**Background**

We build small packaging and assembly machines with horizontal axes that start and stop many times a minute. Each needs a compact rotary servo motor, run from a 400 V servo drive in the cabinet. The drive handles current limits and safe torque off. The axes need no holding torque when power is off.

**Goals**

- 1.61 N m continuous at stall, 4.74 N m peak, and 0.62 kW at 6,000 rpm.
- Rotor inertia of at most 0.00005 kg m², balanced to G2.5.
- 200 N across the middle of the shaft end, for 20,000 hours at rated output.
- Cables that can leave toward the shaft, sideways or toward the rear.
- A works cost of at most 180 euros, with tools spread over five years.

**Constraints**

- Volume: 10,000 a year.
- Mounting to IEC 60072 FF75: 60 mm pilot, 2.5 mm high, and four 5.8 mm holes on a 75 mm circle. The M5 screws go in from the motor's side.
- Shaft end 11 mm by 23 mm, with a 4 x 4 x 16 mm key and an M4 centre thread.
- Room: 80 mm wide with the cables led along the shaft, 125 mm high with plugs fitted, and 165 mm behind the mounting face without plugs. Mass at most 2.5 kg.
- The machine's cables end in M23 plugs, nine-way for power and 17-way for signals.
- The drive reads a single-turn absolute sine/cosine encoder and a thermistor that trips at 130 °C.
- 40 °C surroundings, no fan, bolted to a metal machine plate. Class F insulation.
- IP51 with the shaft horizontal. A later version for wet machines must take a standard shaft seal in the same housing.

The designer's answer:

**What the duty asks of the motor**

At 6,000 rpm, 0.62 kW is 0.99 N m. Stall therefore sets the copper loss, and full speed adds iron loss. The 200 N acts 11.5 mm in front of the mounting face. The peak of 4.74 N m must pass through the key, rotor, stator, housing and flange.

Inertia limits the rotor's diameter. For equal torque, a rotor a tenth wider could be 17 % shorter, but its inertia would rise by about 21 %. From the 0.000042 kg m² of the layout below, that gives about 0.00005, with nothing left under the limit. I keep the rotor slim: 32.5 mm across, with 50 mm of iron round it.

**Twelve separate teeth and eight poles**

A distributed winding is the usual alternative. Its coils cross at the ends, and 10 mm more at each end would use up the 19 mm of length I have spare. A coil on each tooth stands only about 7 mm past the iron.

A one-piece lamination ring would leave 1.7 mm slot mouths for a winding needle, which also needs a free lane in the slot. Separate teeth are wound from outside. Each is a stack of 143 stamped 0.35 mm sheets, thin because the iron works at 400 Hz. Tongues lock the teeth into a ring.

Each tooth carries 60 turns of 0.56 mm wire, and four coils in series make a phase. With 0.41 mWb a pole, the torque constant is 1.5 x 4 pole pairs x 240 turns x 0.41 mWb x 0.866 x 0.966 = 0.49 N m an ampere, crest. The last two factors are for winding and skew. Stall takes 3.3 A. The peak takes about 11.3 A, an estimate that allows for saturation. At full speed the winding makes about 250 V between lines, which a 400 V drive can oppose.

**Magnets in two straight rows**

Cogging repeats every 15 degrees. Skewed magnets would cancel it but are special parts. The cost aim decides for plain arcs in two rows on identical cores, turned 7.5 degrees against each other.

The cores are pressed and sintered with ribs that space the magnets. A magnet pulls outward with 5.1 g x 14.5 mm x (628 rad/s)² = 29 N. Adhesive and a 0.25 mm glass-fibre band hold it, and the air gap is 0.5 mm. A sintered bronze ring at each end stops the magnets and gives the balancing machine metal to drill. G2.5 allows 4 µm x 0.4 kg = 1.6 g mm.

**Getting the heat out without a fan**

Stall puts 2.3 A rms through 0.246 mm², or 9.4 A/mm². In 210 g of copper that makes about 46 W. At full speed the iron takes an estimated 30 W and the copper 17 W, so the total is much the same.

The stator is therefore shrunk into aluminium and potted in epoxy. The ring is 0.09 mm larger than its 62 mm bore. At 150 °C the bore opens by 62 x 23e-6 x 130 = 0.19 mm, so the stator drops in. With iron at 120 °C and housing at 100 °C, about 0.05 mm of grip remains before tolerances. A 2.5 mm pin also keys the ring.

**A tube between two castings**

A die-cast cup would save a joint, but 1 degree of draft over 82 mm leaves 1.4 mm a side to turn out of the bore. An extruded 6063 tube has no draft and carries its bolt holes along its length. The front flange, rear housing and cover are A380 die castings, which give ribs, bosses and hubs in one shot. Over 50,000 motors, a 50,000 euro tool adds 1 euro each.

Four M4 x 95 bolts draw flange, tube and rear housing together. The mounting holes occupy the corners, so the bolts stand 15 degrees away on a 70 mm circle. Their counterbores clear the pilot by 1 mm but leave only about 0.5 mm to the flange's side. Round reliefs in the tube's corners, 41 mm long, let the M5 screws in from behind. Between relief and bolt hole the wall is 0.9 mm.

**Shaft and bearings**

The bearing centres lie 12 and 100 mm behind the mounting face. The front bearing carries 200 x 111.5 / 88 = 253 N and the rear 53 N. A 6201 rated at about 6.8 kN has a nominal life near 54,000 hours at 6,000 rpm, or 46,000 with 57 N of preload. Grease is the nearer limit: at about 92 °C, polyurea grease should last some 28,000 hours, and at 97 °C about 22,000.

The front bearing locates the shaft, bonded between a shoulder and a circlip. Aluminium outgrows steel by about 0.07 mm over 88 mm and 70 K, so the rear 6000 slides. A wave washer preloads it and an O-ring resists creep.

The shaft is 42CrMo4, turned and ground. At the 11.6 mm undercut at the rear end of the front bearing's seat, 4,480 N mm gives 29 MPa in bending. Torsion at the keyway, taken on an 8.5 mm core, is 39 MPa at peak. The key presses on the shaft with 4.74 N m / 5.5 mm = 860 N.

**Encoder, plugs and leads**

Upright M23 sockets would reach about 110 mm before any plug is fitted, and the plugs would pass the 125 mm limit. I buy angled connectors that turn 180 degrees outward and set them side by side on the rear housing, 28.8 mm apart.

The encoder is also bought. One screw clamps its hub to the shaft, and a spring plate with slotted feet holds its body and allows the angle to be set.

A link board joins the coils in a star. Three 0.75 mm² phase leads loop round the bearing hub and rise to the power connector; the earth lead has its own screw. Eight encoder leads and two thermistor leads rise to the other. The loops give slack for crimping with the hoods open.

**Assembly and service**

1. Wind the teeth, close the ring, add sensors and link board, shrink the stator in and pot it.
2. Build and balance the rotor, then fit it in the flange with the front bearing.
3. Fit the rear housing, guide the rotor in on a fixture against the magnets' pull, and tighten the tie bolts.
4. Fit the connectors, then the encoder, its plug and the cover.

Four screws open the cover for work on the encoder. New bearings mean drawing the rotor out.

**Check against the brief**

- Stall torque, peak torque and 0.62 kW: supported by the figures above; to be tested, above all for temperature.
- Inertia: met, about 0.000042 kg m² against 0.00005.
- G2.5: to be measured on each rotor.
- 200 N for 20,000 hours: to be tested. The preload may lie anywhere between about 25 and 57 N.
- FF75 mounting and shaft end: met, with a 60 x 2.5 mm pilot, four 5.8 mm holes on 75 mm, an 11 x 23 mm end, a 4 x 4 x 16 mm key and M4.
- M5 access: open. An 8.5 mm screw head clears the tube by only 0.25 mm when centred, and its hole lets it lie 0.4 mm off. The reliefs must go at least 0.15 mm deeper.
- Width: met, 70 mm of 80. Height: met, 111.8 mm of 125; plugs 28.8 mm across, the widest that fit side by side, reach 111.7 mm. Length behind the face: met, 142.4 mm, or 146 mm with the connectors turned to the rear, of 165 without plugs.
- Mass: met, about 2 kg of 2.5.
- Cable directions, M23 plugs, encoder and 130 °C thermistor: met by the bought parts.
- Class F at 40 °C: to be tested. I expect 100 to 107 °C in the winding at rated output; the PBT end caps are the part to watch, and need a grade proven in a class F system.
- IP51: to be tested. Only the bearing's own seal guards the shaft.
- Later shaft seal: met only for a seal whose lip lies toward its inner end. The 24 mm recess takes a 12 x 24 x 7 seal, 1.5 mm clear of the circlip, but the shaft is 12 mm across only from the mounting face inward, 2.5 mm behind the seal's front. Other seals need that seat carried forward, which the buyer would have to allow at the shaft end.
- 180 euros: not costed; bought parts, machining and labour must be priced before release. Identical magnet rows, the extrusion and the castings serve it.

The rear housing may reach 91 to 97 °C, which is hot to touch and close to the limit of the nitrile seals. The cover gasket and O-rings must change to FKM. Even a brief touch can burn, so the rear cover carries a yellow hot-surface triangle, 30 mm a side, and the instructions must call for a guard on the machine wherever hands can reach the motor. Without power the shaft turns freely.

design.py (build123d, millimetres) builds the pieces and their assembly, and ends with product, the parts list, where each made piece names the folder of its shop programs. Its other words: bodies: what moves as one, the first standing still; joins: how the copies of a body hold; joints: a tree, each at 0 in the pose drawn; holds_by: the pair that keeps a setting, or hand, or load; flexible: thin and springy; stops: copies that meet at the end of a range; cables: drawn only; order: each copy with the way it comes from, and how far; show: about six seconds of the product at work; stands: false if it is held, hung or bolted down; mounted: what a wall, door or bench holds; in_place: wound, tied or threaded where it sits; yearly: how many are made in a year; spec: the ratings, loads, sizes and flows of such a product; drives: what moves each axis. Part 1 of 2:

FILE: design.py
"""Brushless AC servo motor: 70 mm flange, 1.61 N m, 6000 rpm, 400 V class, 12 slots and 8 poles, sine/cosine encoder.

Pieces on the motor's axis are built along their own z, which points to the shaft end; their y is up.
"""

import math
from functools import cache

from build123d import *


# ---- Body
SIDE = 70
CENTRE_HEIGHT = SIDE / 2
CORNER = 8
FLANGE_CORNER = 7
FLANGE_T = 9
HOUSING_L = 82
REAR_L = 32
GASKET_GAP = 0.8  # the gasket, squeezed by a fifth
COVER_L = 16.2
HOUSING_X = -FLANGE_T - HOUSING_L  # joint of the stator housing and the rear housing
REAR_X = HOUSING_X - REAR_L
COVER_X = REAR_X - GASKET_GAP
LEAD_IN = 0.5
EDGE_BREAK = 0.3
UNDERCUT = (1.1, 0.2)  # width and depth, at shoulders that something seats on

# ---- Die castings
STOCK = 0.6  # on machined faces
OUTER_DRAFT = 0.6
FLANGE_DRAFT = 1
INNER_DRAFT = 2
LONG_BOSS_DRAFT = 1.4
PIN_DRAFT = 3  # of cored holes
CAST_FILLET = 1

# ---- Front flange, IEC 60072 FF75
PILOT_D = 60
PILOT_H = 2.5
MOUNT_CIRCLE = 75
MOUNT_HOLE = 5.8
RECESS_D = 24  # takes a 12 x 24 x 7 shaft seal, which this version lacks
FRONT_SPIGOT_D = 61
SPIGOT_L = 3
SPIGOT_WALL = 2.5
SPIGOT_PLAY = 0.04
FRONT_HUB_D = 37.5
FRONT_HUB_END = -20
FLANGE_FLOOR = -0.5
FLANGE_RIBS = 6
RIB_T = 2.5

# ---- Tie bolts and dowels
TIE_D = 4
TIE_L = 95
TIE_CIRCLE = 70
TIE_ANGLE = 60
TIE_HOLE = 4.5
TIE_PORT = 4.6  # extruded
TIE_CBORE_D = 8
TIE_CBORE_DEPTH = 4.4
TIE_THREAD = 9.6
DOWEL_D = 4
DOWEL_L = 8
DOWEL_ANGLE = 120
DOWEL_DEPTH = 4.5
DOWEL_PRESS = 0.02
DOWEL_PLAY = 0.2
DOWEL_DRILL = (3.8, 5.1)  # under the reamer

# ---- Stator housing
RELIEF_CIRCLE = 84  # round reliefs in the corners, which clear the heads of the M5 mounting bolts
RELIEF_R = 9
RELIEF_L = 41
GROOVE_FROM = 8
GROOVE_ROOT = 12.4
GROOVE_TO = 15.3
GROOVE_DEPTH = 2.1
GROOVE_R = 0.6
STATOR_D = 62
SEAL_CORD = 1
SEAL_ROOM = 0.77  # radial room of the housing O-rings
SEAL_DEPTH = 1.4
STATOR_PIN = (2.5, 5)  # through the underside, into the notch of a segment
STATOR_PIN_X = -70

# ---- Rear housing
REAR_WALL = 3.5
REAR_INNER_CORNER = 4.5
PAD_HEIGHT = 34.7  # the milled top, above the axis
PAD_W = 54
REAR_HUB_D = 33
REAR_SPIGOT_WALL = (2, 1)  # at its root and at its end, where it keeps clear of the link board
ENCODER_SEAT = -20
HUB_BORE = 21
CLAMP_CIRCLE = 54  # posts for the feet of the encoder's spring plate
CLAMP_ANGLES = (45, 225)
BOSS_R = 3.4
TIE_BOSS_END = -14.5
PAD_RIB_R = 2.6
PAD_RIB_END = -28
PAD_RIB_Y = 29
EARTH_AT = (-27, -8)
EARTH_SEAT = -24
WINDOW_R = 20.5  # lead windows in the front wall
WINDOW_W = 5.6
LEAD_HOLE_D = 9
LEAD_HOLE_AT = (11.5, -16.5)
M3_THREAD = 6.5

# ---- Rear cover
COVER_WALL = 2.5
BOSS_BLEND = 1.4
COVER_DRAFT = 2.5  # inside
COVER_EDGE = 1
COVER_SCREWS = [(-20, 30), (20, 30), (30, -21), (-30, -21)]
COVER_SCREW_L = 25
COVER_HOLE = 3.4
COVER_THREAD = 9
COVER_BOSS_R = 3.8
STOP_R = 2.2  # pads under the screws, which set the gasket's squeeze and earth the cover
LUG_W = 8  # locating lugs
LUG_T = 2
LUG_H = 2.5
LUG_PLAY = 0.35
GASKET_T = 1
GASKET_NOTCH_R = 2.4
GASKET_EYE_R = 5.5

# ---- Bearings and their rings
FRONT_BEARING = (12, 32, 10)  # 6201
REAR_BEARING = (10, 26, 8)  # 6000
BORE_UNDER = 0.004  # the middle of a bore's tolerance
BALLS = 7
BALL_SHARE = 0.58  # of a bearing's radial section
RING_SHARE = 0.3
LIP_SHARE = 0.23  # the ring's face that the seal leaves bare
BEARING_SEAL_T = 0.7
FRONT_BEARING_X = -7  # its front face
REAR_BEARING_X = -96  # its front face
SEAT_PLAY = 0.02  # the front outer ring is bonded, and the rear one slides
CREEP_GROOVE = (27.7, 1.3)  # for an O-ring, squeezed 15 %, that keeps the rear outer ring from turning
SHAFT_CLIP = dict(t=1, lug=3.3, back=1.8, hole=1.7, wide=3.4, groove=11.5, slot=1.1, gap=3.3)  # DIN 471 12 x 1
BORE_CLIP = dict(t=1.2, lug=5.4, back=3.2, hole=2.5, groove=33.7, slot=1.3, gap=6.6)  # DIN 472 32 x 1.2
SHAFT_CLIP_ANGLE = 250
WAVE = dict(outer=25.6, inner=21.4, t=0.4, high=1.4)  # as fitted; 2.2 high when free
REAR_SEAT_END = REAR_BEARING_X - REAR_BEARING[2] - WAVE["high"] - HOUSING_X
CREEP_RING_X = REAR_BEARING_X - REAR_BEARING[2] / 2

# ---- Stator
TEETH = 12
TOOTH_ANGLES = [90 + 360 / TEETH * k for k in range(TEETH)]
SHEET_T = 0.35  # thin, for 400 Hz at full speed
SHEETS = 143  # the die gauges each stack to its length, with 0.5 over at most
STACK_L = SHEETS * SHEET_T
STACK_X = -52.5  # middle of the stack
STACK_FRONT = STACK_X + STACK_L / 2
STACK_REAR = STACK_X - STACK_L / 2
SHRINK_FIT = 0.09  # ring gauged to 0.015 in an H6 bore: 0.014 is left at least, with the iron at 120 C and the housing at 100 C
BORE_D = 33.5
TOOTH_W = 4.8
YOKE_X = 26.8
SHOE_W = 7
SHOE_X = 17.2
SHOE_SLOPE = 30
SLOT_CORNER = 0.5
TONGUE_R = 0.8
TONGUE_AT = 29.4
TONGUE_OUT = 0.45  # its centre, past the joint: the neck behind it locks the segments together
TONGUE_PLAY = 0.02
NOTCH = (2.6, 1.2)  # width and depth, in the segment's back
INTERLOCK = (1.2, 0.2)  # half-sheared pegs, by which the die stacks the sheets
INTERLOCK_PRESS = 0.02
INTERLOCK_SPOTS = [(20, 0), (27.6, 0)]
PEG_SPOTS = [(28.6, -4), (28.6, 4)]
PEG_HOLE = 1.5
LINER_T = 0.25
LINER_LAP = 2  # past each end of the stack, over the insulator's plinth
LINER_L = STACK_L + 2 * LINER_LAP
LINER_X = 17.75  # its back toward the tooth's shoe
LINER_GAP = 0.04  # from the middle of the slot
PLINTH_H = LINER_LAP + 0.1
SADDLE_R = 1
SADDLE_H = PLINTH_H + SADDLE_R
INTERLOCK_ROOM = (2, 0.9)  # blind, under the insulator
GUIDE_X = (17.1, 28.9)  # backs of the inner and the outer coil guide
GUIDE_H = (5.7, 7.5)
GUIDE_WIDTHS = (8.4, 12.4)  # the next segment's tongue slides past the outer one
POST = (2.4, 5.2)  # width and top of the seats for the winding pins
FOOT_X = 29.7
PEG = (1.45, 2)
MOULD_DRAFT = 0.6
COIL_FROM = 18.25
COIL_TO = 26.3
COIL_GAP = 0.6  # between neighbours, with the flaps of two liners in it
COIL_ENDS = [(27.4, -2.3), (27.4, 2.3)]  # pins for its start and finish
WIRE_D = 0.56
WINDING_PIN = (1, 7)
WINDING_PIN_PRESS = 0.01  # over its knurl; it stands on the floor of its hole
BOARD_D = (35, 58)
BOARD_T = 1.2
BOARD_X = STACK_REAR - GUIDE_H[1]  # its front face
PIN_STANDS = 0.7  # behind the board
PIN_FLOOR = GUIDE_H[1] + BOARD_T + PIN_STANDS - WINDING_PIN[1]
COIL_HOLE = 1.2
PHASE_HOLE = 1.4
PHASE_ANGLES = (90, 105, 135)  # W, V, U: U-V-W turns the shaft clockwise, seen from its end (IEC 60034-8)
BEAD_D = 3  # the thermal switch's sensors, in their sleeves
BEAD_RADII = (19.5, 25.5)
BEAD_ANGLES = (-15, 15, 45)  # between the end turns of U and W, W and V, V and U
BEAD_LINK_D = 1.4
SWITCH_D = 2.6  # the sleeve round its two leads
SWITCH_ANGLE = 68
SWITCH_PLAY = 1
SWITCH_PITCH = 1
POTTING_SKIN = 0.5
POTTING_PLAY = 0.5  # from the end pieces
POTTING_COLLAR_W = 4.6

# ---- Rotor
SHAFT_END_D = 11  # IEC 60072, 11 k6 x 23
SHAFT_END_L = 23
COLLAR_D = 17
CORE_SEAT_D = 14
CORE_PRESS = 0.03
NECK_D = 13
TAIL_D = 9
ENCODER_PIN_D = 8
ENCODER_PIN_PLAY = 0.02
ENCODER_SHOULDER_X = -110
SHAFT_REAR_X = -117
JOURNAL_OVER = 0.006  # k5: with the bearing's bore it takes 0.008 off the C3 clearance of 0.016 to 0.018
CENTRE_THREAD = 10  # M4, behind a 60 degree centre
CENTRE_MOUTH = 4.6
KEY = (16, 4, 4)  # DIN 6885 B
KEYWAY_DEPTH = 2.5
KEYWAY_L = 19
KEY_PRESS = 0.02  # P9
KEY_ANGLE = 225
POLES = 8
MAGNET_L = 25.4  # two rows
MAGNET_PLAY = 0.3  # along its pocket, between the balance ring and the ribs of the other core
CORE_L = MAGNET_L + MAGNET_PLAY
ROW_SKEW = 7.5  # half a cogging period
CORE_D = 26
CORE_RIB = (2, 0.8)  # width, height
MAGNET_D = 32
MAGNET_W = 7.8  # at its foot
BOND = 0.03
BAND_T = 0.25
BALANCE_RING = (30, 3)  # a 4 mm hole 2.5 deep in its face takes off 3 g mm; G2.5 allows 1.6 in all
BALANCE_RING_BORE = CORE_SEAT_D - 0.02  # tighter than the cores, since hot bronze grows more than the shaft

# ---- Encoder, built along its own z, which points to the rear
ENCODER_X = HOUSING_X + ENCODER_SEAT
ENCODER_D = 35.6
ENCODER_H = 13
ENCODER_LIFT = 1  # its body hangs free of the housing
ENCODER_RIM = (40, 4)  # diameter and top
ENCODER_HUB_D = 14
ENCODER_WEB = (6.3, 8.8)
ENCODER_CAP = (37.2, 16, 0.8)  # diameter, height, wall
ENCODER_RIVET = (1.6, 4)  # diameter and pitch
SOCKET_Y = 12
SOCKET = (11.5, 3.4, 4)  # eight ways
SOCKET_PITCH = 1.25
PLUG_H = 6
PLUG_PLAY = 0.1
LATCH = dict(w=3, t=0.4, gap=1.1, root=0.6, barb=0.4, at=3.2, ramp=1.2)  # it also keys the plug
SPRING_PLATE = dict(t=0.3, inner=39.6, outer=47, high=7.5, leg=7, foot=(7.5, 12), slot=3.4, swing=6)  # it gives about 4 N/mm along the shaft

# ---- M23 connectors, built on their seat with the mouth toward +x
CONNECTOR_X = -105
CONNECTOR_Y = 14.4
SEAT_Z = CENTRE_HEIGHT + PAD_HEIGHT
BASE_SIDE = 25
BASE_CORNER = 2.5
BASE_T = 2.8
BASE_H = 10.6
BASE_PITCH = 19.8
BASE_HOLE = 2.7
BASE_NOTCH = 2.7
BASE_SCREW_L = 8
BASE_THREAD = 5.9
BASE_SEAL = (19, 1.5)
BASE_GROOVE = (2.1, 1.15)
NECK = (24, 14.4)
SWIVEL = (20, 18)  # diameter and top of the swivel's spigot
SWIVEL_PLAY = 0.1
SWIVEL_RANGE = 180
STOP_LUG = (20, 1.2, 1.5)  # arc, reach, height
PASSAGE_D = 16
ELBOW_BORE = 18.5
ELBOW_Z = 27.6
KNUCKLE_TAPER = (25.2, 26.2)  # at its rim, and at the top of the gables in its sides
KEY_FLATS = 25.3  # across the diagonals, so that a straight 2 mm key reaches the base's screws
HOOD_D = 26.4
HOOD_REAR = 13.6
HOOD_L = 22
HOOD_FACE_D = 25.6
CREST_W = 10
CREST_H = (13.2, 14.5)  # above the barrel's axis, at the front and at the rear
CREST_CROWN = 0.8
CREST_MARK = (18.5, 3.4, 2.4, 0.3)  # place, length, width and depth of the notch to which the plug is lined up
HOOD_SEAM = [(-15, 39.6), (-10, 34.6), (-6, 34.6), (15, 13.6)]
GABLE_H = 25.6
GABLE_R = 3
SPANNER_FLAT = (7.5, 14, 24.6)  # from, to, across
SPANNER_CORNER = 2
FLUTE_X = (-8, 21)
FLUTE_ANGLES = (24, 34, 43)
FLANK_FLUTES = (0.3, 0.65)  # shares of the way from the round up to the crest
FLANK_ANGLE = 46
HOOD_SCREW_X = -10.8
HOOD_SCREW_Z = 40.2
BARREL_D = 21.9
BARREL_BORE = 20.2
BARREL_FROM = 16
BARREL_THREAD = (23, 1)  # M23 x 1
BARREL_FLATS = (45, 135, 270)  # for the quick-lock plug
POWER_BARREL = dict(collar=24.4, thread=27, turns=8, mouth=40.5)
FEEDBACK_BARREL = dict(collar=26, thread=29, turns=10, mouth=41)
INSERT_FACE = 30
SHROUD_BORE = 17.6
TOWER_FACE = 37
POWER_PINS = [(-5.9, -0.6), (-2.9, 4.8), (2.9, 4.8), (5.9, -0.6)]  # earth, W, V, U
SPARE_WAYS = [(0, 1.2), (0, -2.5), (0, -6.1), (-3.3, -4.7), (3.3, -4.7)]
SIGNAL_RINGS = (6, 3)
SIGNAL_USED = (1, 2, 3, 4, 5, 6, 11, 12, 13, 14)
PIN_TAIL = 14
PIN_TIP = 38.5
POWER_PIN = (2, 2.8)  # pin and crimp barrel
SIGNAL_PIN = (1, 1.6)
MOUTH_SEAL = (17, 1.6, 32.5)  # bore, cord, place

# ---- Leads and label
POWER_LEAD_D = 1.6  # 0.75 mm2 ETFE
SIGNAL_LEAD_D = 0.8  # 0.14 mm2 ETFE
SERVICE_LOOP = dict(radii=(25.6, 23.8, 22), out=-11, back=-21, turn=168)  # slack of the phase leads in the rear housing
LEADS_OVER = 25  # height at which the signal leads pass the encoder
LEAD_SLEEVE = (7, LEAD_HOLE_D, 4.6)  # bore, outside, length
CABLE_TIE = dict(bore=7, t=1, wide=2.5, head=3.4, at=12)
TERMINAL = dict(hole=3.2, ring=5.7, t=0.75, neck=5, sleeve_l=10, barrel=3.3, barrel_l=4.8, sleeve=4.3)
EARTH_WASHER = (3.2, 7, 0.5)  # DIN 137
LABEL = (60, 14, 0.1)
HEAT_LABEL = (30, 0.1)  # side and thickness of the hot-surface triangle

BASE_UP = (Align.CENTER, Align.CENTER, Align.MIN)
TAP_DRILL = {2.5: 2.05, 3: 2.5, 4: 3.3}
PITCH = {2: 0.4, 2.5: 0.45, 3: 0.5, 4: 0.7}


def tan(angle):
    return math.tan(math.radians(angle))


def polar(radius, angle):
    return radius * math.cos(math.radians(angle)), radius * math.sin(math.radians(angle))


def turned(point, angle):
    return polar(math.hypot(*point), math.degrees(math.atan2(point[1], point[0])) + angle)


TIE_SPOTS = [polar(TIE_CIRCLE / 2, TIE_ANGLE + 90 * k) for k in range(4)]
MOUNT_SPOTS = [polar(MOUNT_CIRCLE / 2, 45 + 90 * k) for k in range(4)]
DOWEL_SPOT = polar(TIE_CIRCLE / 2, DOWEL_ANGLE)
CLAMP_SPOTS = [polar(CLAMP_CIRCLE / 2, a) for a in CLAMP_ANGLES]
BASE_SPOTS = [(i * BASE_PITCH / 2, j * BASE_PITCH / 2) for i in (-1, 1) for j in (-1, 1)]
PAD_SPOTS = [(side * CONNECTOR_Y + a, CONNECTOR_X - HOUSING_X + b) for side in (-1, 1) for a, b in BASE_SPOTS]  # x and z on the rear housing
LEAD_SPOTS = [(side * LEAD_HOLE_AT[0], LEAD_HOLE_AT[1]) for side in (-1, 1)]
PHASE_SPOTS = [polar(WINDOW_R, a) for a in PHASE_ANGLES]
PIN_SPOTS = [turned(end, a) for a in TOOTH_ANGLES for end in COIL_ENDS]
SWITCH_SPOT = polar(WINDOW_R, SWITCH_ANGLE)
SWITCH_END = HOUSING_X - REAR_WALL - 1  # of its sleeve
SWITCH_LEADS = [(SWITCH_SPOT[0] + side * SWITCH_PITCH / 2, SWITCH_SPOT[1]) for side in (-1, 1)]
SIGNAL_WAYS = [polar(SIGNAL_RINGS[0], 90 - (k + 0.5) * 360 / 11) for k in range(11)] + [polar(SIGNAL_RINGS[1], 90 - k * 72) for k in range(5)] + [(0, 0)]
SIGNAL_PINS = [SIGNAL_WAYS[n - 1] for n in SIGNAL_USED]


def half_section(points, plane=Plane.XZ):
    """A closed outline of (radius, height) points, to be revolved."""
    with BuildSketch(plane) as section:
        Polygon(*points, align=None)
    return section.sketch


def drill_depth(d, thread):
    """Full-diameter depth of the tap drill under a blind thread."""
    return thread + 1.6 * PITCH[d]


def blind_hole(d, depth):
    """A drilled hole with its point, from z = 0 downward."""
    with BuildPart() as hole:
        revolve(half_section([(0, 0), (0, -depth - d / 2 / tan(59)), (d / 2, -depth), (d / 2, 0)]), Axis.Z)
    return hole.part


def tapped_hole(d, thread):
    with BuildPart() as hole:
        add(blind_hole(TAP_DRILL[d], drill_depth(d, thread)))
        Cylinder(d / 2, thread, align=(Align.CENTER, Align.CENTER, Align.MAX))
    return hole.part


def facing_rear(z):
    """A face that looks to the rear; x and y of what is placed on it stay those of the piece."""
    return lambda spots: [Location((x, y, z), (180, 0, 0)) for x, y in spots]


def circles(builder, *places):
    """The round edges about the axis that lie at each (height, radius)."""
    rings = builder.edges().filter_by(GeomType.CIRCLE)
    return [e for e in rings for z, r in places if e.is_closed and math.isclose(e.arc_center.Z, z, abs_tol=0.01) and abs(e.radius - r) < STOCK]


def boss_outline(spot, radius):
    """A boss that runs out into the nearest side wall."""
    way = (0 if spot[0] > 0 else 180) if abs(spot[0]) > abs(spot[1]) else (90 if spot[1] > 0 else 270)
    with BuildSketch() as outline:
        with Locations(Location((*spot, 0), (0, 0, way))):
            SlotCenterPoint((CORNER / 2, 0), (0, 0), 2 * radius)
    return outline.sketch


def wall_boss(spot, radius, floor, top, draft=INNER_DRAFT):
    """The same, drafted, from the floor of a casting; the radius is that of its top."""
    with BuildPart() as boss:
        with BuildSketch(Plane.XY.offset(floor)):
            add(boss_outline(spot, radius + abs(top - floor) * tan(draft)))
        extrude(amount=top - floor, taper=draft)
    return boss.part


# ======================================================================== housing
@cache
def flange_casting():
    back, hub_end, spigot_end = -FLANGE_T - STOCK, FRONT_HUB_END - STOCK, -FLANGE_T - SPIGOT_L - STOCK
    lean = tan(INNER_DRAFT)
    inside = FRONT_SPIGOT_D / 2 - SPIGOT_WALL
    with BuildPart() as pocket:
        revolve(half_section([(FRONT_HUB_D / 2, hub_end), (inside, hub_end), (inside, spigot_end), (inside - lean * (FLANGE_FLOOR - spigot_end), FLANGE_FLOOR),
                              (FRONT_HUB_D / 2 + lean * (FLANGE_FLOOR - hub_end), FLANGE_FLOOR)]), Axis.Z)
        with BuildSketch(Plane.XY.offset(FLANGE_FLOOR)):
            with PolarLocations((FRONT_HUB_D / 2 + inside) / 2, FLANGE_RIBS):
                Rectangle(inside / 2, RIB_T)
        extrude(amount=-FLANGE_T - FLANGE_FLOOR, taper=INNER_DRAFT, mode=Mode.SUBTRACT)
        fillet(pocket.edges().filter_by(lambda e: e.center().Z > -FLANGE_T + CAST_FILLET), CAST_FILLET)
    with BuildPart() as casting:
        with BuildSketch(Plane.XY.offset(back)):
            RectangleRounded(SIDE, SIDE, FLANGE_CORNER)
        extrude(amount=FLANGE_T + 2 * STOCK, taper=FLANGE_DRAFT)
        with BuildSketch(Plane.XY.offset(STOCK)):
            Circle(PILOT_D / 2 + STOCK)
        extrude(amount=PILOT_H, taper=2 * INNER_DRAFT)
        with BuildSketch(Plane.XY.offset(back)):
            Circle(FRONT_SPIGOT_D / 2 + STOCK)
        extrude(amount=-SPIGOT_L, taper=2 * INNER_DRAFT)
        with BuildSketch(Plane.XY.offset(spigot_end)):
            Circle(FRONT_HUB_D / 2 + RIB_T)
        extrude(amount=hub_end - spigot_end)
        add(pocket.part, mode=Mode.SUBTRACT)
        with BuildSketch(Plane.XY.offset(hub_end)):
            Circle((FRONT_BEARING[1] - STOCK) / 2)
        extrude(amount=FRONT_BEARING_X - FRONT_HUB_END, taper=INNER_DRAFT, mode=Mode.SUBTRACT)
        with BuildSketch(Plane.XY.offset(PILOT_H + STOCK)):
            Circle((RECESS_D - STOCK) / 2)
        extrude(amount=FRONT_BEARING_X - PILOT_H - 2 * STOCK, taper=INNER_DRAFT, mode=Mode.SUBTRACT)
        fillet(circles(casting, (STOCK, PILOT_D / 2 + STOCK), (back, FRONT_SPIGOT_D / 2 + STOCK), (FRONT_BEARING_X - STOCK, FRONT_BEARING[1] / 2 - STOCK)), STOCK)
        with BuildSketch(Plane.XY.offset(back)):
            with Locations(*MOUNT_SPOTS):
                Circle((MOUNT_HOLE - LEAD_IN) / 2)
            with Locations(*TIE_SPOTS):
                Circle((TIE_HOLE - LEAD_IN) / 2)
        extrude(amount=FLANGE_T + 2 * STOCK, taper=PIN_DRAFT, mode=Mode.SUBTRACT)
        with BuildSketch(Plane.XY.offset(back)):  # four holes core out the plate; the dowel takes one
            with PolarLocations(TIE_CIRCLE / 2, 4, DOWEL_ANGLE):
                Circle((DOWEL_D - EDGE_BREAK) / 2)
        extrude(amount=FLANGE_T - RIB_T + STOCK, taper=PIN_DRAFT, mode=Mode.SUBTRACT)
        with BuildSketch(Plane.XY.offset(STOCK)):
            with Locations(*TIE_SPOTS):
                Circle((TIE_CBORE_D - STOCK) / 2)
        extrude(amount=-TIE_CBORE_DEPTH, taper=PIN_DRAFT, mode=Mode.SUBTRACT)
    return casting.part


def make_front_flange():
    spigot, seat, end = (FRONT_SPIGOT_D - SPIGOT_PLAY) / 2, (FRONT_BEARING[1] + SEAT_PLAY) / 2, -FLANGE_T - SPIGOT_L
    groove, pilot, recess = FRONT_BEARING_X - FRONT_BEARING[2], PILOT_D / 2, RECESS_D / 2
    shelf = FRONT_HUB_D / 2 + RIB_T
    with BuildPart() as flange:
        add(flange_casting())
        revolve(half_section([  # all that the lathe leaves
            (SIDE, 0), (pilot, 0), (pilot, PILOT_H - LEAD_IN), (pilot - LEAD_IN, PILOT_H), (recess + EDGE_BREAK, PILOT_H), (recess, PILOT_H - EDGE_BREAK),
            (recess, FRONT_BEARING_X), (seat, FRONT_BEARING_X), (seat, groove), (BORE_CLIP["groove"] / 2, groove), (BORE_CLIP["groove"] / 2, groove - BORE_CLIP["slot"]),
            (seat, groove - BORE_CLIP["slot"]), (seat, FRONT_HUB_END + LEAD_IN), (seat + LEAD_IN, FRONT_HUB_END), (shelf, FRONT_HUB_END), (shelf, end),
            (spigot - LEAD_IN, end), (spigot, end + LEAD_IN), (spigot, -FLANGE_T), (SIDE, -FLANGE_T)]), Axis.Z, mode=Mode.INTERSECT)
        with Locations(*MOUNT_SPOTS):
            Hole(MOUNT_HOLE / 2)
        with Locations(*TIE_SPOTS):
            CounterBoreHole(TIE_HOLE / 2, TIE_CBORE_D / 2, TIE_CBORE_DEPTH, 2 * FLANGE_T)
        with Locations(*facing_rear(-FLANGE_T)([DOWEL_SPOT])):
            add(blind_hole(DOWEL_D + DOWEL_PLAY, DOWEL_DEPTH), mode=Mode.SUBTRACT)
    return flange.part


def housing_profile():
    half = SIDE / 2
    with BuildSketch() as profile:
        RectangleRounded(SIDE, SIDE, CORNER)
        for i in (-1, 1):
            for j in (-1, 1):
                corners = [(i * half, j * GROOVE_FROM), (i * half, j * GROOVE_TO), (i * (half - GROOVE_DEPTH), j * GROOVE_ROOT)]
                Polygon(*corners[::i * j], align=None, mode=Mode.SUBTRACT)
        fillet(profile.vertices().filter_by(lambda v: abs(v.Y) < half - CORNER - GROOVE_R), GROOVE_R)
    return profile.sketch


def make_stator_housing():
    rear, front, shoulder = STATOR_D / 2, FRONT_SPIGOT_D / 2, STACK_FRONT - HOUSING_X
    with BuildPart() as housing:
        extrude(housing_profile(), HOUSING_L)
        revolve(half_section([
            (0, 0), (rear + SEAL_ROOM + EDGE_BREAK, 0), (rear + SEAL_ROOM, EDGE_BREAK), (rear + SEAL_ROOM, SEAL_DEPTH), (rear + EDGE_BREAK, SEAL_DEPTH), (rear, SEAL_DEPTH + EDGE_BREAK),
            (rear, shoulder - UNDERCUT[0]), (rear + UNDERCUT[1], shoulder - UNDERCUT[0]), (rear + UNDERCUT[1], shoulder), (front, shoulder),
            (front, HOUSING_L - SEAL_DEPTH), (front + SEAL_ROOM, HOUSING_L - SEAL_DEPTH),
            (front + SEAL_ROOM, HOUSING_L - EDGE_BREAK), (front + SEAL_ROOM + EDGE_BREAK, HOUSING_L), (0, HOUSING_L)]), Axis.Z, mode=Mode.SUBTRACT)
        with BuildSketch(Plane.XY.offset(HOUSING_L)):
            with PolarLocations(RELIEF_CIRCLE / 2, 4, 45):
                Circle(RELIEF_R)
        extrude(amount=-RELIEF_L, mode=Mode.SUBTRACT)
        with Locations(*TIE_SPOTS):
            Hole(TIE_PORT / 2)
        with Locations((*DOWEL_SPOT, HOUSING_L), *facing_rear(0)([DOWEL_SPOT])):
            add(blind_hole(*DOWEL_DRILL), mode=Mode.SUBTRACT)
            Hole((DOWEL_D - DOWEL_PRESS) / 2, DOWEL_DEPTH)
        with Locations(Location((0, -SIDE / 2, STATOR_PIN_X - HOUSING_X), (90, 0, 0))):
            CounterSinkHole((STATOR_PIN[0] - DOWEL_PRESS) / 2, STATOR_PIN[0] / 2 + EDGE_BREAK, STATOR_PIN[1], 90)
    return housing.part


def lead_windows(width):
    """Where the phase leads and the thermal switch's leads pass the rear housing's front wall."""
    with BuildSketch() as windows:
        SlotArc(Edge.make_circle(WINDOW_R, start_angle=PHASE_ANGLES[0], end_angle=PHASE_ANGLES[-1]), width)
        with Locations(SWITCH_SPOT):
            Circle(width / 2)
    return windows.sketch


def spigot_inside(z):
    """Radius of the cone within the rear housing's spigot."""
    root, end = REAR_SPIGOT_WALL
    return STATOR_D / 2 - root + (root - end) * z / SPIGOT_L


@cache
def rear_housing_casting():
    rim, floor, seat = -REAR_L - STOCK, -REAR_WALL, ENCODER_SEAT - STOCK
    with BuildPart() as room:
        with BuildSketch(Plane.XY.offset(rim)):
            RectangleRounded(SIDE - 2 * REAR_WALL, SIDE - 2 * REAR_WALL, REAR_INNER_CORNER)
        extrude(amount=floor - rim, taper=INNER_DRAFT)
        fillet(room.edges().group_by(Axis.Z)[-1], CAST_FILLET)
        for spot in COVER_SCREWS:
            add(wall_boss(spot, COVER_BOSS_R, floor, rim, LONG_BOSS_DRAFT), mode=Mode.SUBTRACT)
        for spot in [*TIE_SPOTS, DOWEL_SPOT]:
            add(wall_boss(spot, BOSS_R, floor, TIE_BOSS_END), mode=Mode.SUBTRACT)
        for x in {x for x, _ in PAD_SPOTS}:
            add(wall_boss((x, PAD_RIB_Y), PAD_RIB_R, floor, PAD_RIB_END), mode=Mode.SUBTRACT)
        add(wall_boss(EARTH_AT, BOSS_R - CAST_FILLET / 2, floor, EARTH_SEAT - STOCK), mode=Mode.SUBTRACT)
        grown = (floor - seat) * tan(INNER_DRAFT)
        with BuildSketch(Plane.XY.offset(floor)) as hub:  # the bearing hub, with two arms and posts for the encoder
            Circle(REAR_HUB_D / 2 + grown)
            with PolarLocations(CLAMP_CIRCLE / 2, len(CLAMP_ANGLES), CLAMP_ANGLES[0]):
                Circle(BOSS_R + grown)
                Rectangle(CLAMP_CIRCLE / 3, RIB_T + 2 * grown, align=(Align.MAX, Align.CENTER))
            fillet(hub.vertices().filter_by(lambda v: math.hypot(v.X, v.Y) < CLAMP_CIRCLE / 2 and abs(v.Y) > CAST_FILLET), CAST_FILLET)
        extrude(amount=seat - floor, taper=INNER_DRAFT, mode=Mode.SUBTRACT)
        fillet(room.faces().sort_by(Axis.Z)[-1].inner_wires()[0].edges(), CAST_FILLET / 2)
    with BuildPart() as casting:
        with BuildSketch(Plane.XY.offset(rim)):
            RectangleRounded(SIDE, SIDE, CORNER)
            Rectangle(PAD_W, PAD_HEIGHT + 1.5 * STOCK, align=(Align.CENTER, Align.MIN))  # stock under the connectors
        extrude(amount=STOCK - rim, taper=OUTER_DRAFT)
        with BuildSketch(Plane.XY.offset(STOCK)):
            Circle(STATOR_D / 2 + STOCK)
        extrude(amount=SPIGOT_L, taper=2 * INNER_DRAFT)
        revolve(half_section([(0, 0), *[(spigot_inside(z), z) for z in (0, SPIGOT_L + STOCK)], (0, SPIGOT_L + STOCK)]), Axis.Z, mode=Mode.SUBTRACT)
        add(room.part, mode=Mode.SUBTRACT)
        with BuildSketch():
            Circle((REAR_BEARING[1] - STOCK) / 2)
        extrude(amount=REAR_SEAT_END + STOCK, taper=INNER_DRAFT, mode=Mode.SUBTRACT)
        with BuildSketch(Plane.XY.offset(seat)):
            Circle((HUB_BORE - STOCK) / 2)
        extrude(amount=REAR_SEAT_END + STOCK - seat, taper=INNER_DRAFT, mode=Mode.SUBTRACT)
        fillet(circles(casting, (STOCK, STATOR_D / 2 + STOCK), (0, spigot_inside(0)), (REAR_SEAT_END + STOCK, REAR_BEARING[1] / 2 - STOCK)), CAST_FILLET / 2)
        with BuildSketch():
            add(lead_windows(WINDOW_W))
        extrude(amount=floor, taper=2 * INNER_DRAFT, mode=Mode.SUBTRACT)
    return casting.part


def make_rear_housing():
    spigot, seat = (STATOR_D - SPIGOT_PLAY) / 2, (REAR_BEARING[1] + SEAT_PLAY) / 2
    hollow = spigot_inside(0) - CAST_FILLET
    with BuildPart() as housing:
        add(rear_housing_casting())
        revolve(half_section([  # all that the lathe leaves
            (SIDE, 0), (spigot, 0), (spigot, SPIGOT_L - LEAD_IN), (spigot - LEAD_IN, SPIGOT_L), (hollow, SPIGOT_L), (hollow, 0), (seat + LEAD_IN, 0), (seat, -LEAD_IN),
            (seat, REAR_SEAT_END), (HUB_BORE / 2, REAR_SEAT_END), (HUB_BORE / 2, -REAR_L), (SIDE, -REAR_L)]), Axis.Z, mode=Mode.INTERSECT)
        with Locations((0, 0, CREEP_RING_X - HOUSING_X)):
            Cylinder(CREEP_GROOVE[0] / 2, CREEP_GROOVE[1], mode=Mode.SUBTRACT)
        split(bisect_by=Plane.XZ.offset(-PAD_HEIGHT), keep=Keep.TOP)
        with BuildSketch(Plane.XY.offset(ENCODER_SEAT)):
            Circle(CLAMP_CIRCLE / 2 - BOSS_R)
            with Locations(*CLAMP_SPOTS):
                Circle(BOSS_R + CAST_FILLET)
        extrude(amount=-2 * STOCK, mode=Mode.SUBTRACT)
        with Locations((*EARTH_AT, EARTH_SEAT - STOCK)):
            Cylinder(BOSS_R + STOCK, 2 * STOCK, mode=Mode.SUBTRACT)  # bare spot face for the earth terminal
        with Locations(*TIE_SPOTS):
            add(tapped_hole(TIE_D, TIE_THREAD), mode=Mode.SUBTRACT)
        with Locations(DOWEL_SPOT):
            add(blind_hole(DOWEL_D + DOWEL_PLAY, DOWEL_DEPTH), mode=Mode.SUBTRACT)
        with Locations(*facing_rear(-REAR_L)(COVER_SCREWS)):
            add(tapped_hole(3, COVER_THREAD), mode=Mode.SUBTRACT)
        with Locations(*facing_rear(ENCODER_SEAT)(CLAMP_SPOTS), *facing_rear(EARTH_SEAT)([EARTH_AT])):
            add(tapped_hole(3, M3_THREAD), mode=Mode.SUBTRACT)
        with Locations(*[Location((x, PAD_HEIGHT, z), (-90, 0, 0)) for x, z in PAD_SPOTS]):
            add(tapped_hole(2.5, BASE_THREAD), mode=Mode.SUBTRACT)
        with Locations(*[Location((x, PAD_HEIGHT, z), (-90, 0, 0)) for x, z in LEAD_SPOTS]):
            CounterSinkHole(LEAD_HOLE_D / 2, LEAD_HOLE_D / 2 + LEAD_IN, LEAD_HOLE_D + CAST_FILLET, 90)
    return housing.part


@cache
def cover_casting():
    floor, inside = COVER_WALL - COVER_L, SIDE / 2 - REAR_WALL
    with BuildPart() as room:
        with BuildSketch(Plane.XY.offset(STOCK)) as mouth:
            RectangleRounded(2 * inside, 2 * inside, REAR_INNER_CORNER)
            for spot in COVER_SCREWS:
                add(boss_outline(spot, COVER_BOSS_R), mode=Mode.SUBTRACT)
            with PolarLocations(inside, 4):  # ribs under the lugs
                RectangleRounded(2 * (LUG_T + CAST_FILLET), LUG_W + CAST_FILLET, CAST_FILLET, mode=Mode.SUBTRACT)
            fillet(mouth.vertices().filter_by(lambda v: math.isclose(max(abs(v.X), abs(v.Y)), inside) and min(abs(v.X), abs(v.Y)) < inside - REAR_INNER_CORNER - LEAD_IN), BOSS_BLEND)
        extrude(amount=floor - STOCK, taper=COVER_DRAFT)
        fillet(room.edges().group_by(Axis.Z)[0], CAST_FILLET / 2)
    with BuildPart() as casting:
        with BuildSketch(Plane.XY.offset(STOCK)):
            RectangleRounded(SIDE, SIDE, CORNER)
        extrude(amount=-COVER_L - STOCK, taper=OUTER_DRAFT)
        fillet(casting.edges().group_by(Axis.Z)[0], COVER_EDGE)
        add(room.part, mode=Mode.SUBTRACT)
        with BuildSketch(Plane.XY.offset(STOCK)):
            with PolarLocations(inside + EDGE_BREAK, 4):
                RectangleRounded(LUG_T + STOCK, LUG_W, CAST_FILLET / 2, align=(Align.MAX, Align.CENTER))
        extrude(amount=LUG_H - STOCK, taper=2 * INNER_DRAFT)
        with BuildSketch(Plane.XY.offset(STOCK)):
            for spot in COVER_SCREWS:
                add(boss_outline(spot, STOP_R + STOCK))
            Rectangle(SIDE - EDGE_BREAK, SIDE - EDGE_BREAK, mode=Mode.INTERSECT)
        extrude(amount=GASKET_GAP, taper=2 * INNER_DRAFT)  # the stops, with their stock
    return casting.part


def make_rear_cover():
    reach = SIDE / 2 - REAR_WALL - LUG_PLAY
    with BuildPart() as cover:
        add(cover_casting())
        for height, stops in ((GASKET_GAP, []), (0, COVER_SCREWS)):  # the tops of the stops, then the gasket's face round them
            with BuildSketch(Plane.XY.offset(height)):
                Rectangle(2 * SIDE, 2 * SIDE)
                Rectangle(2 * reach, 2 * LUG_W, mode=Mode.SUBTRACT)
                Rectangle(2 * LUG_W, 2 * reach, mode=Mode.SUBTRACT)
                for spot in stops:
                    add(boss_outline(spot, STOP_R), mode=Mode.SUBTRACT)
            extrude(amount=LUG_H, mode=Mode.SUBTRACT)
        with Locations(*COVER_SCREWS):
            Hole(COVER_HOLE / 2)
    return cover.part


def gasket_outline():
    """It passes inside the four screws, so that their holes stay outside the seal."""
    with BuildSketch() as opening:
        RectangleRounded(SIDE - 2 * REAR_WALL, SIDE - 2 * REAR_WALL, REAR_INNER_CORNER / 2)
        with Locations(*COVER_SCREWS):
            Circle(GASKET_EYE_R, mode=Mode.SUBTRACT)
    with BuildSketch() as outline:
        RectangleRounded(SIDE, SIDE, CORNER)
        add(opening.sketch, mode=Mode.SUBTRACT)
        for spot in COVER_SCREWS:
            add(boss_outline(spot, GASKET_NOTCH_R), mode=Mode.SUBTRACT)
    return outline.sketch


def make_cover_gasket():
    with BuildPart() as gasket:
        extrude(gasket_outline(), GASKET_T)
    return gasket.part


# ======================================================================== stator; a tooth's own x points outward
HALF_PITCH = 180 / TEETH
SHOE_ROOT_X = SHOE_X + (SHOE_W - TOOTH_W) / 2 * tan(SHOE_SLOPE)


def slot_side(x, gap):
    """Half the width of a tooth's sector at x, less a gap from the middle of the slot."""
    return x * tan(HALF_PITCH) - gap / polar(1, HALF_PITCH)[0]


def coil_build(x):
    return x * tan(HALF_PITCH) - COIL_GAP / 2 - TOOTH_W / 2 - LINER_T


def both_sides(side):
    """A closed outline from its half at +y."""
    return [(x, -y) for x, y in side] + side[::-1]


def lamination_outline():
    with BuildSketch() as tee:
        Polygon(*both_sides([(SHOE_X / 2, SHOE_W / 2), (SHOE_X, SHOE_W / 2), (SHOE_ROOT_X, TOOTH_W / 2), (YOKE_X, TOOTH_W / 2), (YOKE_X, slot_side(YOKE_X, 0)), polar(STATOR_D, HALF_PITCH)]), align=None)
        fillet(tee.vertices().filter_by(lambda v: abs(abs(v.Y) - TOOTH_W / 2) < 1e-6), SLOT_CORNER)
        Circle((STATOR_D + SHRINK_FIT) / 2, mode=Mode.INTERSECT)
        Circle(BORE_D / 2, mode=Mode.SUBTRACT)
        with Locations(turned((TONGUE_AT, TONGUE_OUT), HALF_PITCH)):
            Circle(TONGUE_R)
        with Locations(turned((TONGUE_AT, TONGUE_OUT), -HALF_PITCH)):
            Circle(TONGUE_R + TONGUE_PLAY, mode=Mode.SUBTRACT)
        with Locations((STATOR_D / 2, 0)):
            RectangleRounded(2 * NOTCH[1], NOTCH[0], EDGE_BREAK, mode=Mode.SUBTRACT)
        with Locations(*PEG_SPOTS):
            Circle(PEG_HOLE / 2, mode=Mode.SUBTRACT)
    return tee.sketch


def make_lamination():
    with BuildPart() as lamination:
        extrude(lamination_outline(), SHEET_T)
        with Locations(*INTERLOCK_SPOTS):
            Cylinder(INTERLOCK[0] / 2, SHEET_T + INTERLOCK[1], align=BASE_UP)
            Cylinder((INTERLOCK[0] - INTERLOCK_PRESS) / 2, INTERLOCK[1], align=BASE_UP, mode=Mode.SUBTRACT)
    return lamination.part


LINER_PATH = [  # its outside: along the shoe, the tooth and the yoke, and back over the coil's side
    (LINER_X, slot_side(LINER_X, LINER_GAP)), (LINER_X, TOOTH_W / 2), (YOKE_X, TOOTH_W / 2), (YOKE_X, slot_side(YOKE_X, LINER_GAP)), (COIL_FROM, slot_side(COIL_FROM, LINER_GAP))]


def make_slot_liner():
    """Creased aramid paper, class H, wrapped round a coil side: it laps both insulators, and its flap parts the phases."""
    with BuildPart() as liner:
        with BuildSketch():
            with BuildLine():
                FilletPolyline(*LINER_PATH, radius=SLOT_CORNER)
                offset(amount=LINER_T, side=Side.LEFT)
            make_face()
        extrude(amount=LINER_L / 2, both=True)
    return liner.part


def plinth_outline():
    """It carries the iron's slot faces on, for the liners to lie against."""
    inner, outer = (width / 2 for width in GUIDE_WIDTHS)
    with BuildSketch() as outline:
        Polygon(*both_sides([(GUIDE_X[0], inner), (LINER_X, inner), (LINER_X, TOOTH_W / 2), (YOKE_X, TOOTH_W / 2), (YOKE_X, outer), (GUIDE_X[1], outer), (FOOT_X, outer - GUIDE_X[1] + YOKE_X)]), align=None)
        fillet(outline.vertices().filter_by(lambda v: abs(abs(v.Y) - TOOTH_W / 2) < 1e-6), SLOT_CORNER)
    return outline.sketch


@cache
def make_tooth_insulator(hollows=True):
    """End cap of a tooth: a closed saddle for the end turns between two coil guides, on a plinth with two pegs into the stack."""
    with BuildPart() as cap:
        with BuildSketch(Plane.XY.offset(PLINTH_H)):
            add(plinth_outline())
        extrude(amount=-PLINTH_H)
        with BuildSketch(Plane.YZ.offset(LINER_X)) as saddle:
            with Locations((0, PLINTH_H)):
                SlotOverall(TOOTH_W + 2 * LINER_T, 2 * SADDLE_R)
                Rectangle(2 * TOOTH_W, 2 * SADDLE_R, align=(Align.CENTER, Align.MAX), mode=Mode.SUBTRACT)
        extrude(amount=YOKE_X - LINER_X)
        for back, face, width, high in zip(GUIDE_X, (COIL_FROM, COIL_TO), GUIDE_WIDTHS, GUIDE_H):
            with BuildSketch(Plane.XY.offset(PLINTH_H)):
                with Locations(((back + face) / 2, 0)):
                    Rectangle(abs(back - face), width)
            extrude(amount=high - PLINTH_H, taper=MOULD_DRAFT)
        with BuildSketch(Plane.XY.offset(POST[1])):  # room for the wire round each pin
            with Locations(*COIL_ENDS):
                Rectangle(2 * POST[0], POST[0])
        extrude(amount=GUIDE_H[1], taper=-MOULD_DRAFT, mode=Mode.SUBTRACT)
        with BuildSketch():
            with Locations(*PEG_SPOTS):
                Circle(PEG[0] / 2)
        extrude(amount=-PEG[1], taper=INNER_DRAFT)
        if hollows:
            with Locations(*[(*spot, POST[1]) for spot in COIL_ENDS]):
                Hole((WINDING_PIN[0] - WINDING_PIN_PRESS) / 2, POST[1] - PIN_FLOOR)
            with BuildSketch():
                SlotCenterPoint((sum(x for x, _ in INTERLOCK_SPOTS) / 2, 0), INTERLOCK_SPOTS[0], INTERLOCK_ROOM[0])
            extrude(amount=INTERLOCK_ROOM[1], taper=INNER_DRAFT, mode=Mode.SUBTRACT)
    return cap.part


def make_winding_pin():
    with BuildPart() as pin:
        Cylinder(WINDING_PIN[0] / 2, WINDING_PIN[1], align=BASE_UP)
        chamfer(pin.edges().filter_by(GeomType.CIRCLE), WINDING_PIN[0] / 4)
    return pin.part


@cache
def make_coil(hollows=True):
    """Sixty turns, wound in layers that follow the slot; the machine wraps each end twice round its pin."""
    across, along = TOOTH_W + 2 * LINER_T, STACK_L + 2 * SADDLE_H
    with BuildPart() as coil:
        for x in (COIL_FROM, COIL_TO):
            with BuildSketch(Plane.YZ.offset(x)):
                RectangleRounded(across + 2 * coil_build(x), along + 2 * coil_build(x), SADDLE_R + coil_build(x))
        loft(ruled=True)
        with BuildSketch(Plane.XY.offset(-STACK_L / 2 - POST[1])):
            with Locations(*COIL_ENDS):
                Circle(WINDING_PIN[0] / 2 + WIRE_D)
                Rectangle(WINDING_PIN[0] + WIRE_D, WIRE_D, align=(Align.MAX, Align.CENTER))
                if hollows:
                    Circle(WINDING_PIN[0] / 2 + BOND, mode=Mode.SUBTRACT)
        extrude(amount=-2 * WIRE_D)
        if hollows:
            with BuildSketch(Plane.YZ):
                RectangleRounded(across, along, SADDLE_R)
            extrude(amount=STATOR_D, mode=Mode.SUBTRACT)
    return coil.part


def board_outline():
    with BuildSketch() as ring:
        Circle(BOARD_D[1] / 2)
        Circle(BOARD_D[0] / 2, mode=Mode.SUBTRACT)
        SlotCenterPoint(polar(BOARD_D[0] / 2, SWITCH_ANGLE), SWITCH_SPOT, SWITCH_D + SWITCH_PLAY, mode=Mode.SUBTRACT)
    return ring.sketch


def make_link_board():
    """Joins four coils in series to each phase, and the phases in a star. Its top faces the coils; the winding pins locate it."""
    with BuildPart() as board:
        extrude(board_outline(), BOARD_T)
        with Locations(*PIN_SPOTS):
            Hole(COIL_HOLE / 2)
        with Locations(*PHASE_SPOTS):
            Hole(PHASE_HOLE / 2)
    return board.part


def bead_height(radius):
    """Where a sensor lies on the rounded corners of two neighbouring coils, above the end of the stack."""
    x, y = polar(radius, HALF_PITCH)
    reach = SADDLE_R + coil_build(x) + BEAD_D / 2 / polar(1, HALF_PITCH)[0]
    return PLINTH_H + math.sqrt(reach**2 - (y - TOOTH_W / 2 - LINER_T + SADDLE_R) ** 2)


@cache
def make_thermal_switch():
    """Three sleeved sensors on one string, each bedded between two end turns; z = 0 is the rear end of the stack."""
    link = SADDLE_H + coil_build(WINDOW_R) + BEAD_LINK_D / 2 + 2 * BOND
    inner, outer = (Vector(r, 0, -bead_height(r)) for r in BEAD_RADII)
    with BuildPart() as bead:
        with Locations(Plane(inner, z_dir=outer - inner)):
            Cylinder(BEAD_D / 2, (outer - inner).length, align=BASE_UP)
        fillet(bead.edges().filter_by(GeomType.CIRCLE), EDGE_BREAK)
    with BuildPart() as switch:
        with BuildSketch(Plane.XZ.rotated((0, 0, BEAD_ANGLES[0]))):
            with Locations((WINDOW_R, -link)):
                Circle(BEAD_LINK_D / 2)
        revolve(axis=Axis.Z, revolution_arc=SWITCH_ANGLE - BEAD_ANGLES[0])
        with Locations(*[Rot(0, 0, a) for a in BEAD_ANGLES]):
            add(bead.part)
        with BuildSketch(Plane.XY.offset(EDGE_BREAK - link)):
            with Locations(SWITCH_SPOT):
                Circle(SWITCH_D / 2)
        extrude(amount=SWITCH_END - STACK_REAR + link - EDGE_BREAK)
    return switch.part

def make_potting():
    """Epoxy round both end windings and through the slots, cast against a mandrel in the bore; z = 0 is the middle of the stack."""
    # it also soaks the coils and fills the notches and the empty pin holes, which is not drawn
    half, bore, hub = STACK_L / 2, BORE_D / 2, FRONT_HUB_D / 2 + POTTING_PLAY
    wall, board = HOUSING_X - STACK_X, BOARD_X - BOARD_T - STACK_X
    front, nose, collar = half + GUIDE_H[1] + POTTING_SKIN, wall + POTTING_PLAY, wall - REAR_WALL
    dished, shoulder = FRONT_HUB_END - STACK_X - POTTING_PLAY, wall + SPIGOT_L + POTTING_PLAY
    with BuildPart() as potting:
        revolve(half_section([(bore, half), (FRONT_SPIGOT_D / 2, half), (FRONT_SPIGOT_D / 2, front), (hub + POTTING_PLAY, front), (hub, dished), (bore, dished)]), Axis.Z)
        revolve(half_section([(bore, -half), (bore, nose), *[(spigot_inside(z - wall) - POTTING_PLAY, z) for z in (nose, shoulder)], (STATOR_D / 2, shoulder), (STATOR_D / 2, -half)]), Axis.Z)
        with BuildSketch():  # what the liners wrap
            RegularPolygon(YOKE_X, TEETH, major_radius=False, rotation=HALF_PITCH)
            RegularPolygon(LINER_X, TEETH, major_radius=False, rotation=HALF_PITCH, mode=Mode.SUBTRACT)
        extrude(amount=half + PLINTH_H, both=True, mode=Mode.SUBTRACT)
        with BuildSketch():  # the mouths of the slots
            with PolarLocations(bore, TEETH, TOOTH_ANGLES[0] + HALF_PITCH):
                Rectangle(LINER_X - bore, 2 * (bore * math.radians(HALF_PITCH) - SHOE_W / 2), align=(Align.MIN, Align.CENTER))
        extrude(amount=half, both=True)
        with PolarLocations(0, TEETH, TOOTH_ANGLES[0]):
            add(make_coil(hollows=False), mode=Mode.SUBTRACT)
            with Locations((0, 0, half), Location((0, 0, -half), (180, 0, 0))):
                add(make_tooth_insulator(hollows=False), mode=Mode.SUBTRACT)
        with BuildSketch(Plane.XY.offset(board)):
            add(board_outline())
        extrude(amount=BOARD_T, mode=Mode.SUBTRACT)
        with BuildSketch(Plane.XY.offset(board - PIN_STANDS)):
            with Locations(*PIN_SPOTS):
                Circle(WINDING_PIN[0] / 2)
        extrude(amount=WINDING_PIN[1] - POST[1] + PIN_FLOOR, mode=Mode.SUBTRACT)
        with BuildSketch(Plane.XY.offset(nose)):  # collars that keep the leads off the metal
            add(lead_windows(POTTING_COLLAR_W))
        extrude(amount=collar - nose, taper=INNER_DRAFT)
        with BuildSketch(Plane.XY.offset(collar)):
            with Locations(*PHASE_SPOTS):
                Circle(POWER_LEAD_D / 2 + BOND)
        extrude(amount=board - collar, mode=Mode.SUBTRACT)
        with Locations((0, 0, -half)):
            add(make_thermal_switch(), mode=Mode.SUBTRACT)
    return potting.part


# ======================================================================== rotor
COLLAR_X = STACK_X + CORE_L + BALANCE_RING[1]  # the shoulder that rings and cores are pressed against
CORE_SEAT_END = 2 * STACK_X - COLLAR_X - LEAD_IN
SHAFT_STEPS = [  # diameter, front end, rear end
    (SHAFT_END_D, SHAFT_END_L, 0),
    (FRONT_BEARING[0] + JOURNAL_OVER, 0, FRONT_BEARING_X - FRONT_BEARING[2]),
    (COLLAR_D, FRONT_BEARING_X - FRONT_BEARING[2], COLLAR_X),
    (CORE_SEAT_D + CORE_PRESS, COLLAR_X, CORE_SEAT_END),
    (NECK_D, CORE_SEAT_END, REAR_BEARING_X),
    (REAR_BEARING[0] + JOURNAL_OVER, REAR_BEARING_X, REAR_BEARING_X - REAR_BEARING[2] - LEAD_IN),
    (TAIL_D, REAR_BEARING_X - REAR_BEARING[2] - LEAD_IN, ENCODER_SHOULDER_X),
    (ENCODER_PIN_D - ENCODER_PIN_PLAY, ENCODER_SHOULDER_X, SHAFT_REAR_X),
]
SHAFT_CHAMFERS = [(LEAD_IN, 0), (0.2, 0), (EDGE_BREAK, EDGE_BREAK), (0, EDGE_BREAK), (0, EDGE_BREAK), (0, 0.2), (0, 0), (0, EDGE_BREAK)]
SHAFT_GROOVES = [  # floor diameter and rear wall: the circlip's groove, and the undercuts of the ground seats
    (SHAFT_CLIP["groove"], FRONT_BEARING_X),
    (FRONT_BEARING[0] - 2 * UNDERCUT[1], FRONT_BEARING_X - FRONT_BEARING[2]),
    (CORE_SEAT_D - 2 * UNDERCUT[1], COLLAR_X - UNDERCUT[0]),
    (REAR_BEARING[0] - 2 * UNDERCUT[1], REAR_BEARING_X - UNDERCUT[0]),
    (ENCODER_PIN_D - 2 * UNDERCUT[1], ENCODER_SHOULDER_X - UNDERCUT[0]),
]


def shaft_contour():
    """(radius, z) from the drive end to the encoder end."""
    points = []
    for (d, front, rear), (first, last) in zip(SHAFT_STEPS, SHAFT_CHAMFERS):
        points += [(d / 2 - first, front), (d / 2, front - first)][not first:]
        points += [(d / 2, rear + last), (d / 2 - last, rear)][not last:]
    return points


def make_shaft():
    with BuildPart() as shaft:
        revolve(half_section([(0, SHAFT_END_L), *shaft_contour(), (0, SHAFT_REAR_X)]), Axis.Z)
        for d, rear in SHAFT_GROOVES:
            with Locations((0, 0, rear)):
                add(make_tube(d, 2 * COLLAR_D, SHAFT_CLIP["slot"]), mode=Mode.SUBTRACT)
        with BuildSketch(Plane.YZ.offset(SHAFT_END_D / 2)):
            with Locations((0, SHAFT_END_L)):
                SlotOverall(2 * KEYWAY_L, KEY[1] - KEY_PRESS, rotation=90)
        extrude(amount=-KEYWAY_DEPTH, mode=Mode.SUBTRACT)
        with Locations((0, 0, SHAFT_END_L), *facing_rear(SHAFT_REAR_X)([(0, 0)])):
            add(tapped_hole(4, CENTRE_THREAD), mode=Mode.SUBTRACT)
            Cone(0, CENTRE_MOUTH / 2, CENTRE_MOUTH / 2 / tan(30), align=(Align.CENTER, Align.CENTER, Align.MAX), mode=Mode.SUBTRACT)
    return shaft.part


def core_outline():
    with BuildSketch() as outline:
        Circle(CORE_D / 2)
        with PolarLocations(CORE_D / 2, POLES, 180 / POLES):
            RectangleRounded(2 * CORE_RIB[1], CORE_RIB[0], EDGE_BREAK)
    return outline.sketch


def make_rotor_core():
    """Back iron for one row of magnets, which lie between its ribs."""
    with BuildPart() as core:
        extrude(core_outline(), CORE_L)
        with Locations((0, 0, CORE_L), *facing_rear(0)([(0, 0)])):
            CounterSinkHole(CORE_SEAT_D / 2, CORE_SEAT_D / 2 + LEAD_IN, CORE_L, 90)
    return core.part


def make_balance_ring():
    """Non-magnetic end stop of the magnets, into which the balancing machine drills."""
    # its holes differ from rotor to rotor and are left out
    with BuildPart() as ring:
        Cylinder(BALANCE_RING[0] / 2, BALANCE_RING[1], align=BASE_UP)
        with Locations((0, 0, BALANCE_RING[1]), *facing_rear(0)([(0, 0)])):
            CounterSinkHole(BALANCE_RING_BORE / 2, BALANCE_RING_BORE / 2 + EDGE_BREAK, BALANCE_RING[1], 90)
    return ring.part


def make_magnet():
    with BuildPart() as magnet:
        with BuildSketch():
            Circle(MAGNET_D / 2)
            Circle(CORE_D / 2 + BOND, mode=Mode.SUBTRACT)
            flare = tan(180 / POLES)
            Polygon(*[(x, side * (MAGNET_W / 2 + (x - CORE_D / 2 + LEAD_IN) * flare)) for x, side in ((CORE_D / 4, -1), (MAGNET_D, -1), (MAGNET_D, 1), (CORE_D / 4, 1))], align=None, mode=Mode.INTERSECT)
        extrude(amount=MAGNET_L)
    return magnet.part


def make_tube(bore, outside, length):
    with BuildPart() as tube:
        with BuildSketch():
            Circle(outside / 2)
            Circle(bore / 2, mode=Mode.SUBTRACT)
        extrude(amount=length)
    return tube.part


def make_key():
    with BuildPart() as key:
        Box(*KEY, align=BASE_UP)
        chamfer(key.edges(), 0.2)
    return key.part


# ======================================================================== bearings, rings, screws
def bearing_radii(bore, outside):
    """Pitch circle, ball, and the shoulders and seal lips of the inner and the outer ring."""
    section = (outside - bore) / 2
    return ((bore + outside) / 4, BALL_SHARE * section / 2, (bore / 2 + RING_SHARE * section, outside / 2 - RING_SHARE * section),
            (bore / 2 + LIP_SHARE * section, outside / 2 - LIP_SHARE * section))


def ring_section(seat, lip, shoulder, width):
    corner, step = math.copysign(EDGE_BREAK, lip - seat), BEARING_SEAL_T + EDGE_BREAK
    half = [(seat, EDGE_BREAK), (seat + corner, 0), (lip, 0), (lip, step), (shoulder, step)]
    return half_section(half + [(r, width - z) for r, z in half[::-1]])


def make_inner_ring(bore, outside, width):
    # the balls and their cage are drawn in one with it
    pitch, ball, shoulders, lips = bearing_radii(bore, outside)
    with BuildPart() as ring:
        revolve(ring_section((bore - BORE_UNDER) / 2, lips[0], shoulders[0], width), Axis.Z)
        with Locations((0, 0, width / 2)):
            Torus(pitch, ball - EDGE_BREAK, mode=Mode.SUBTRACT)
            with PolarLocations(pitch, BALLS):
                Sphere(ball)
        with Locations((0, 0, (width - BEARING_SEAL_T) / 2)):
            add(make_tube(2 * pitch - ball / 2, 2 * pitch + ball / 2, BEARING_SEAL_T))
    return ring.part


def make_outer_ring(bore, outside, width):
    pitch, ball, shoulders, lips = bearing_radii(bore, outside)
    with BuildPart() as ring:
        revolve(ring_section(outside / 2, lips[1], shoulders[1], width), Axis.Z)
        with Locations((0, 0, width / 2)):
            Torus(pitch, ball + BOND, mode=Mode.SUBTRACT)
    return ring.part


def make_bearing_seal(bore, outside, width):
    lips = bearing_radii(bore, outside)[-1]
    with BuildPart() as seal:
        with Locations((0, 0, EDGE_BREAK)):
            add(make_tube(2 * (lips[0] + BOND), 2 * lips[1], BEARING_SEAL_T))
    return seal.part


def make_shaft_circlip():
    clip = SHAFT_CLIP
    inner, across = clip["groove"] / 2, (clip["gap"] + clip["wide"]) / 2
    with BuildPart() as ring:
        with BuildSketch() as flat:
            with Locations((0, 0.2 * clip["back"])):
                Circle(inner + 0.8 * clip["back"])
            with Locations((-across, -0.6 * inner), (across, -0.6 * inner)):
                Rectangle(clip["wide"], inner + clip["lug"], align=(Align.CENTER, Align.MAX))
            Circle(inner + clip["lug"], mode=Mode.INTERSECT)
            Circle(inner, mode=Mode.SUBTRACT)
            Rectangle(clip["gap"], inner + 2 * clip["lug"], align=(Align.CENTER, Align.MAX), mode=Mode.SUBTRACT)
            fillet(flat.vertices(), 0.15 * clip["back"])
            down = math.sqrt((inner + clip["lug"] - clip["hole"]) ** 2 - across**2)
            with Locations((-across, -down), (across, -down)):
                Circle(clip["hole"] / 2, mode=Mode.SUBTRACT)
        extrude(amount=clip["t"])
    return ring.part


def make_bore_circlip():
    clip = BORE_CLIP
    outer = clip["groove"] / 2
    reach, across = outer - clip["lug"] + clip["hole"], clip["gap"] / 2 + clip["hole"]
    turn = math.asin(across / reach)
    with BuildPart() as ring:
        with BuildSketch() as flat:
            Circle(outer + clip["back"])
            with Locations((0, -0.2 * clip["back"])):
                Circle(outer - 0.8 * clip["back"], mode=Mode.SUBTRACT)
            with Locations(Location((0, 0, 0), (0, 0, math.degrees(turn)))):
                with Locations((-clip["gap"] / 4, -outer)):
                    Rectangle(2 * clip["hole"] + clip["gap"] / 2, 2 * clip["lug"])
            mirror(about=Plane.YZ)
            Circle(outer, mode=Mode.INTERSECT)
            Rectangle(clip["gap"], 2 * outer, align=(Align.CENTER, Align.MAX), mode=Mode.SUBTRACT)
            fillet(flat.vertices(), 0.2 * clip["back"])
            with Locations(*[(side * across, -reach * math.cos(turn)) for side in (-1, 1)]):
                Circle(clip["hole"] / 2, mode=Mode.SUBTRACT)
        extrude(amount=clip["t"])
    return ring.part
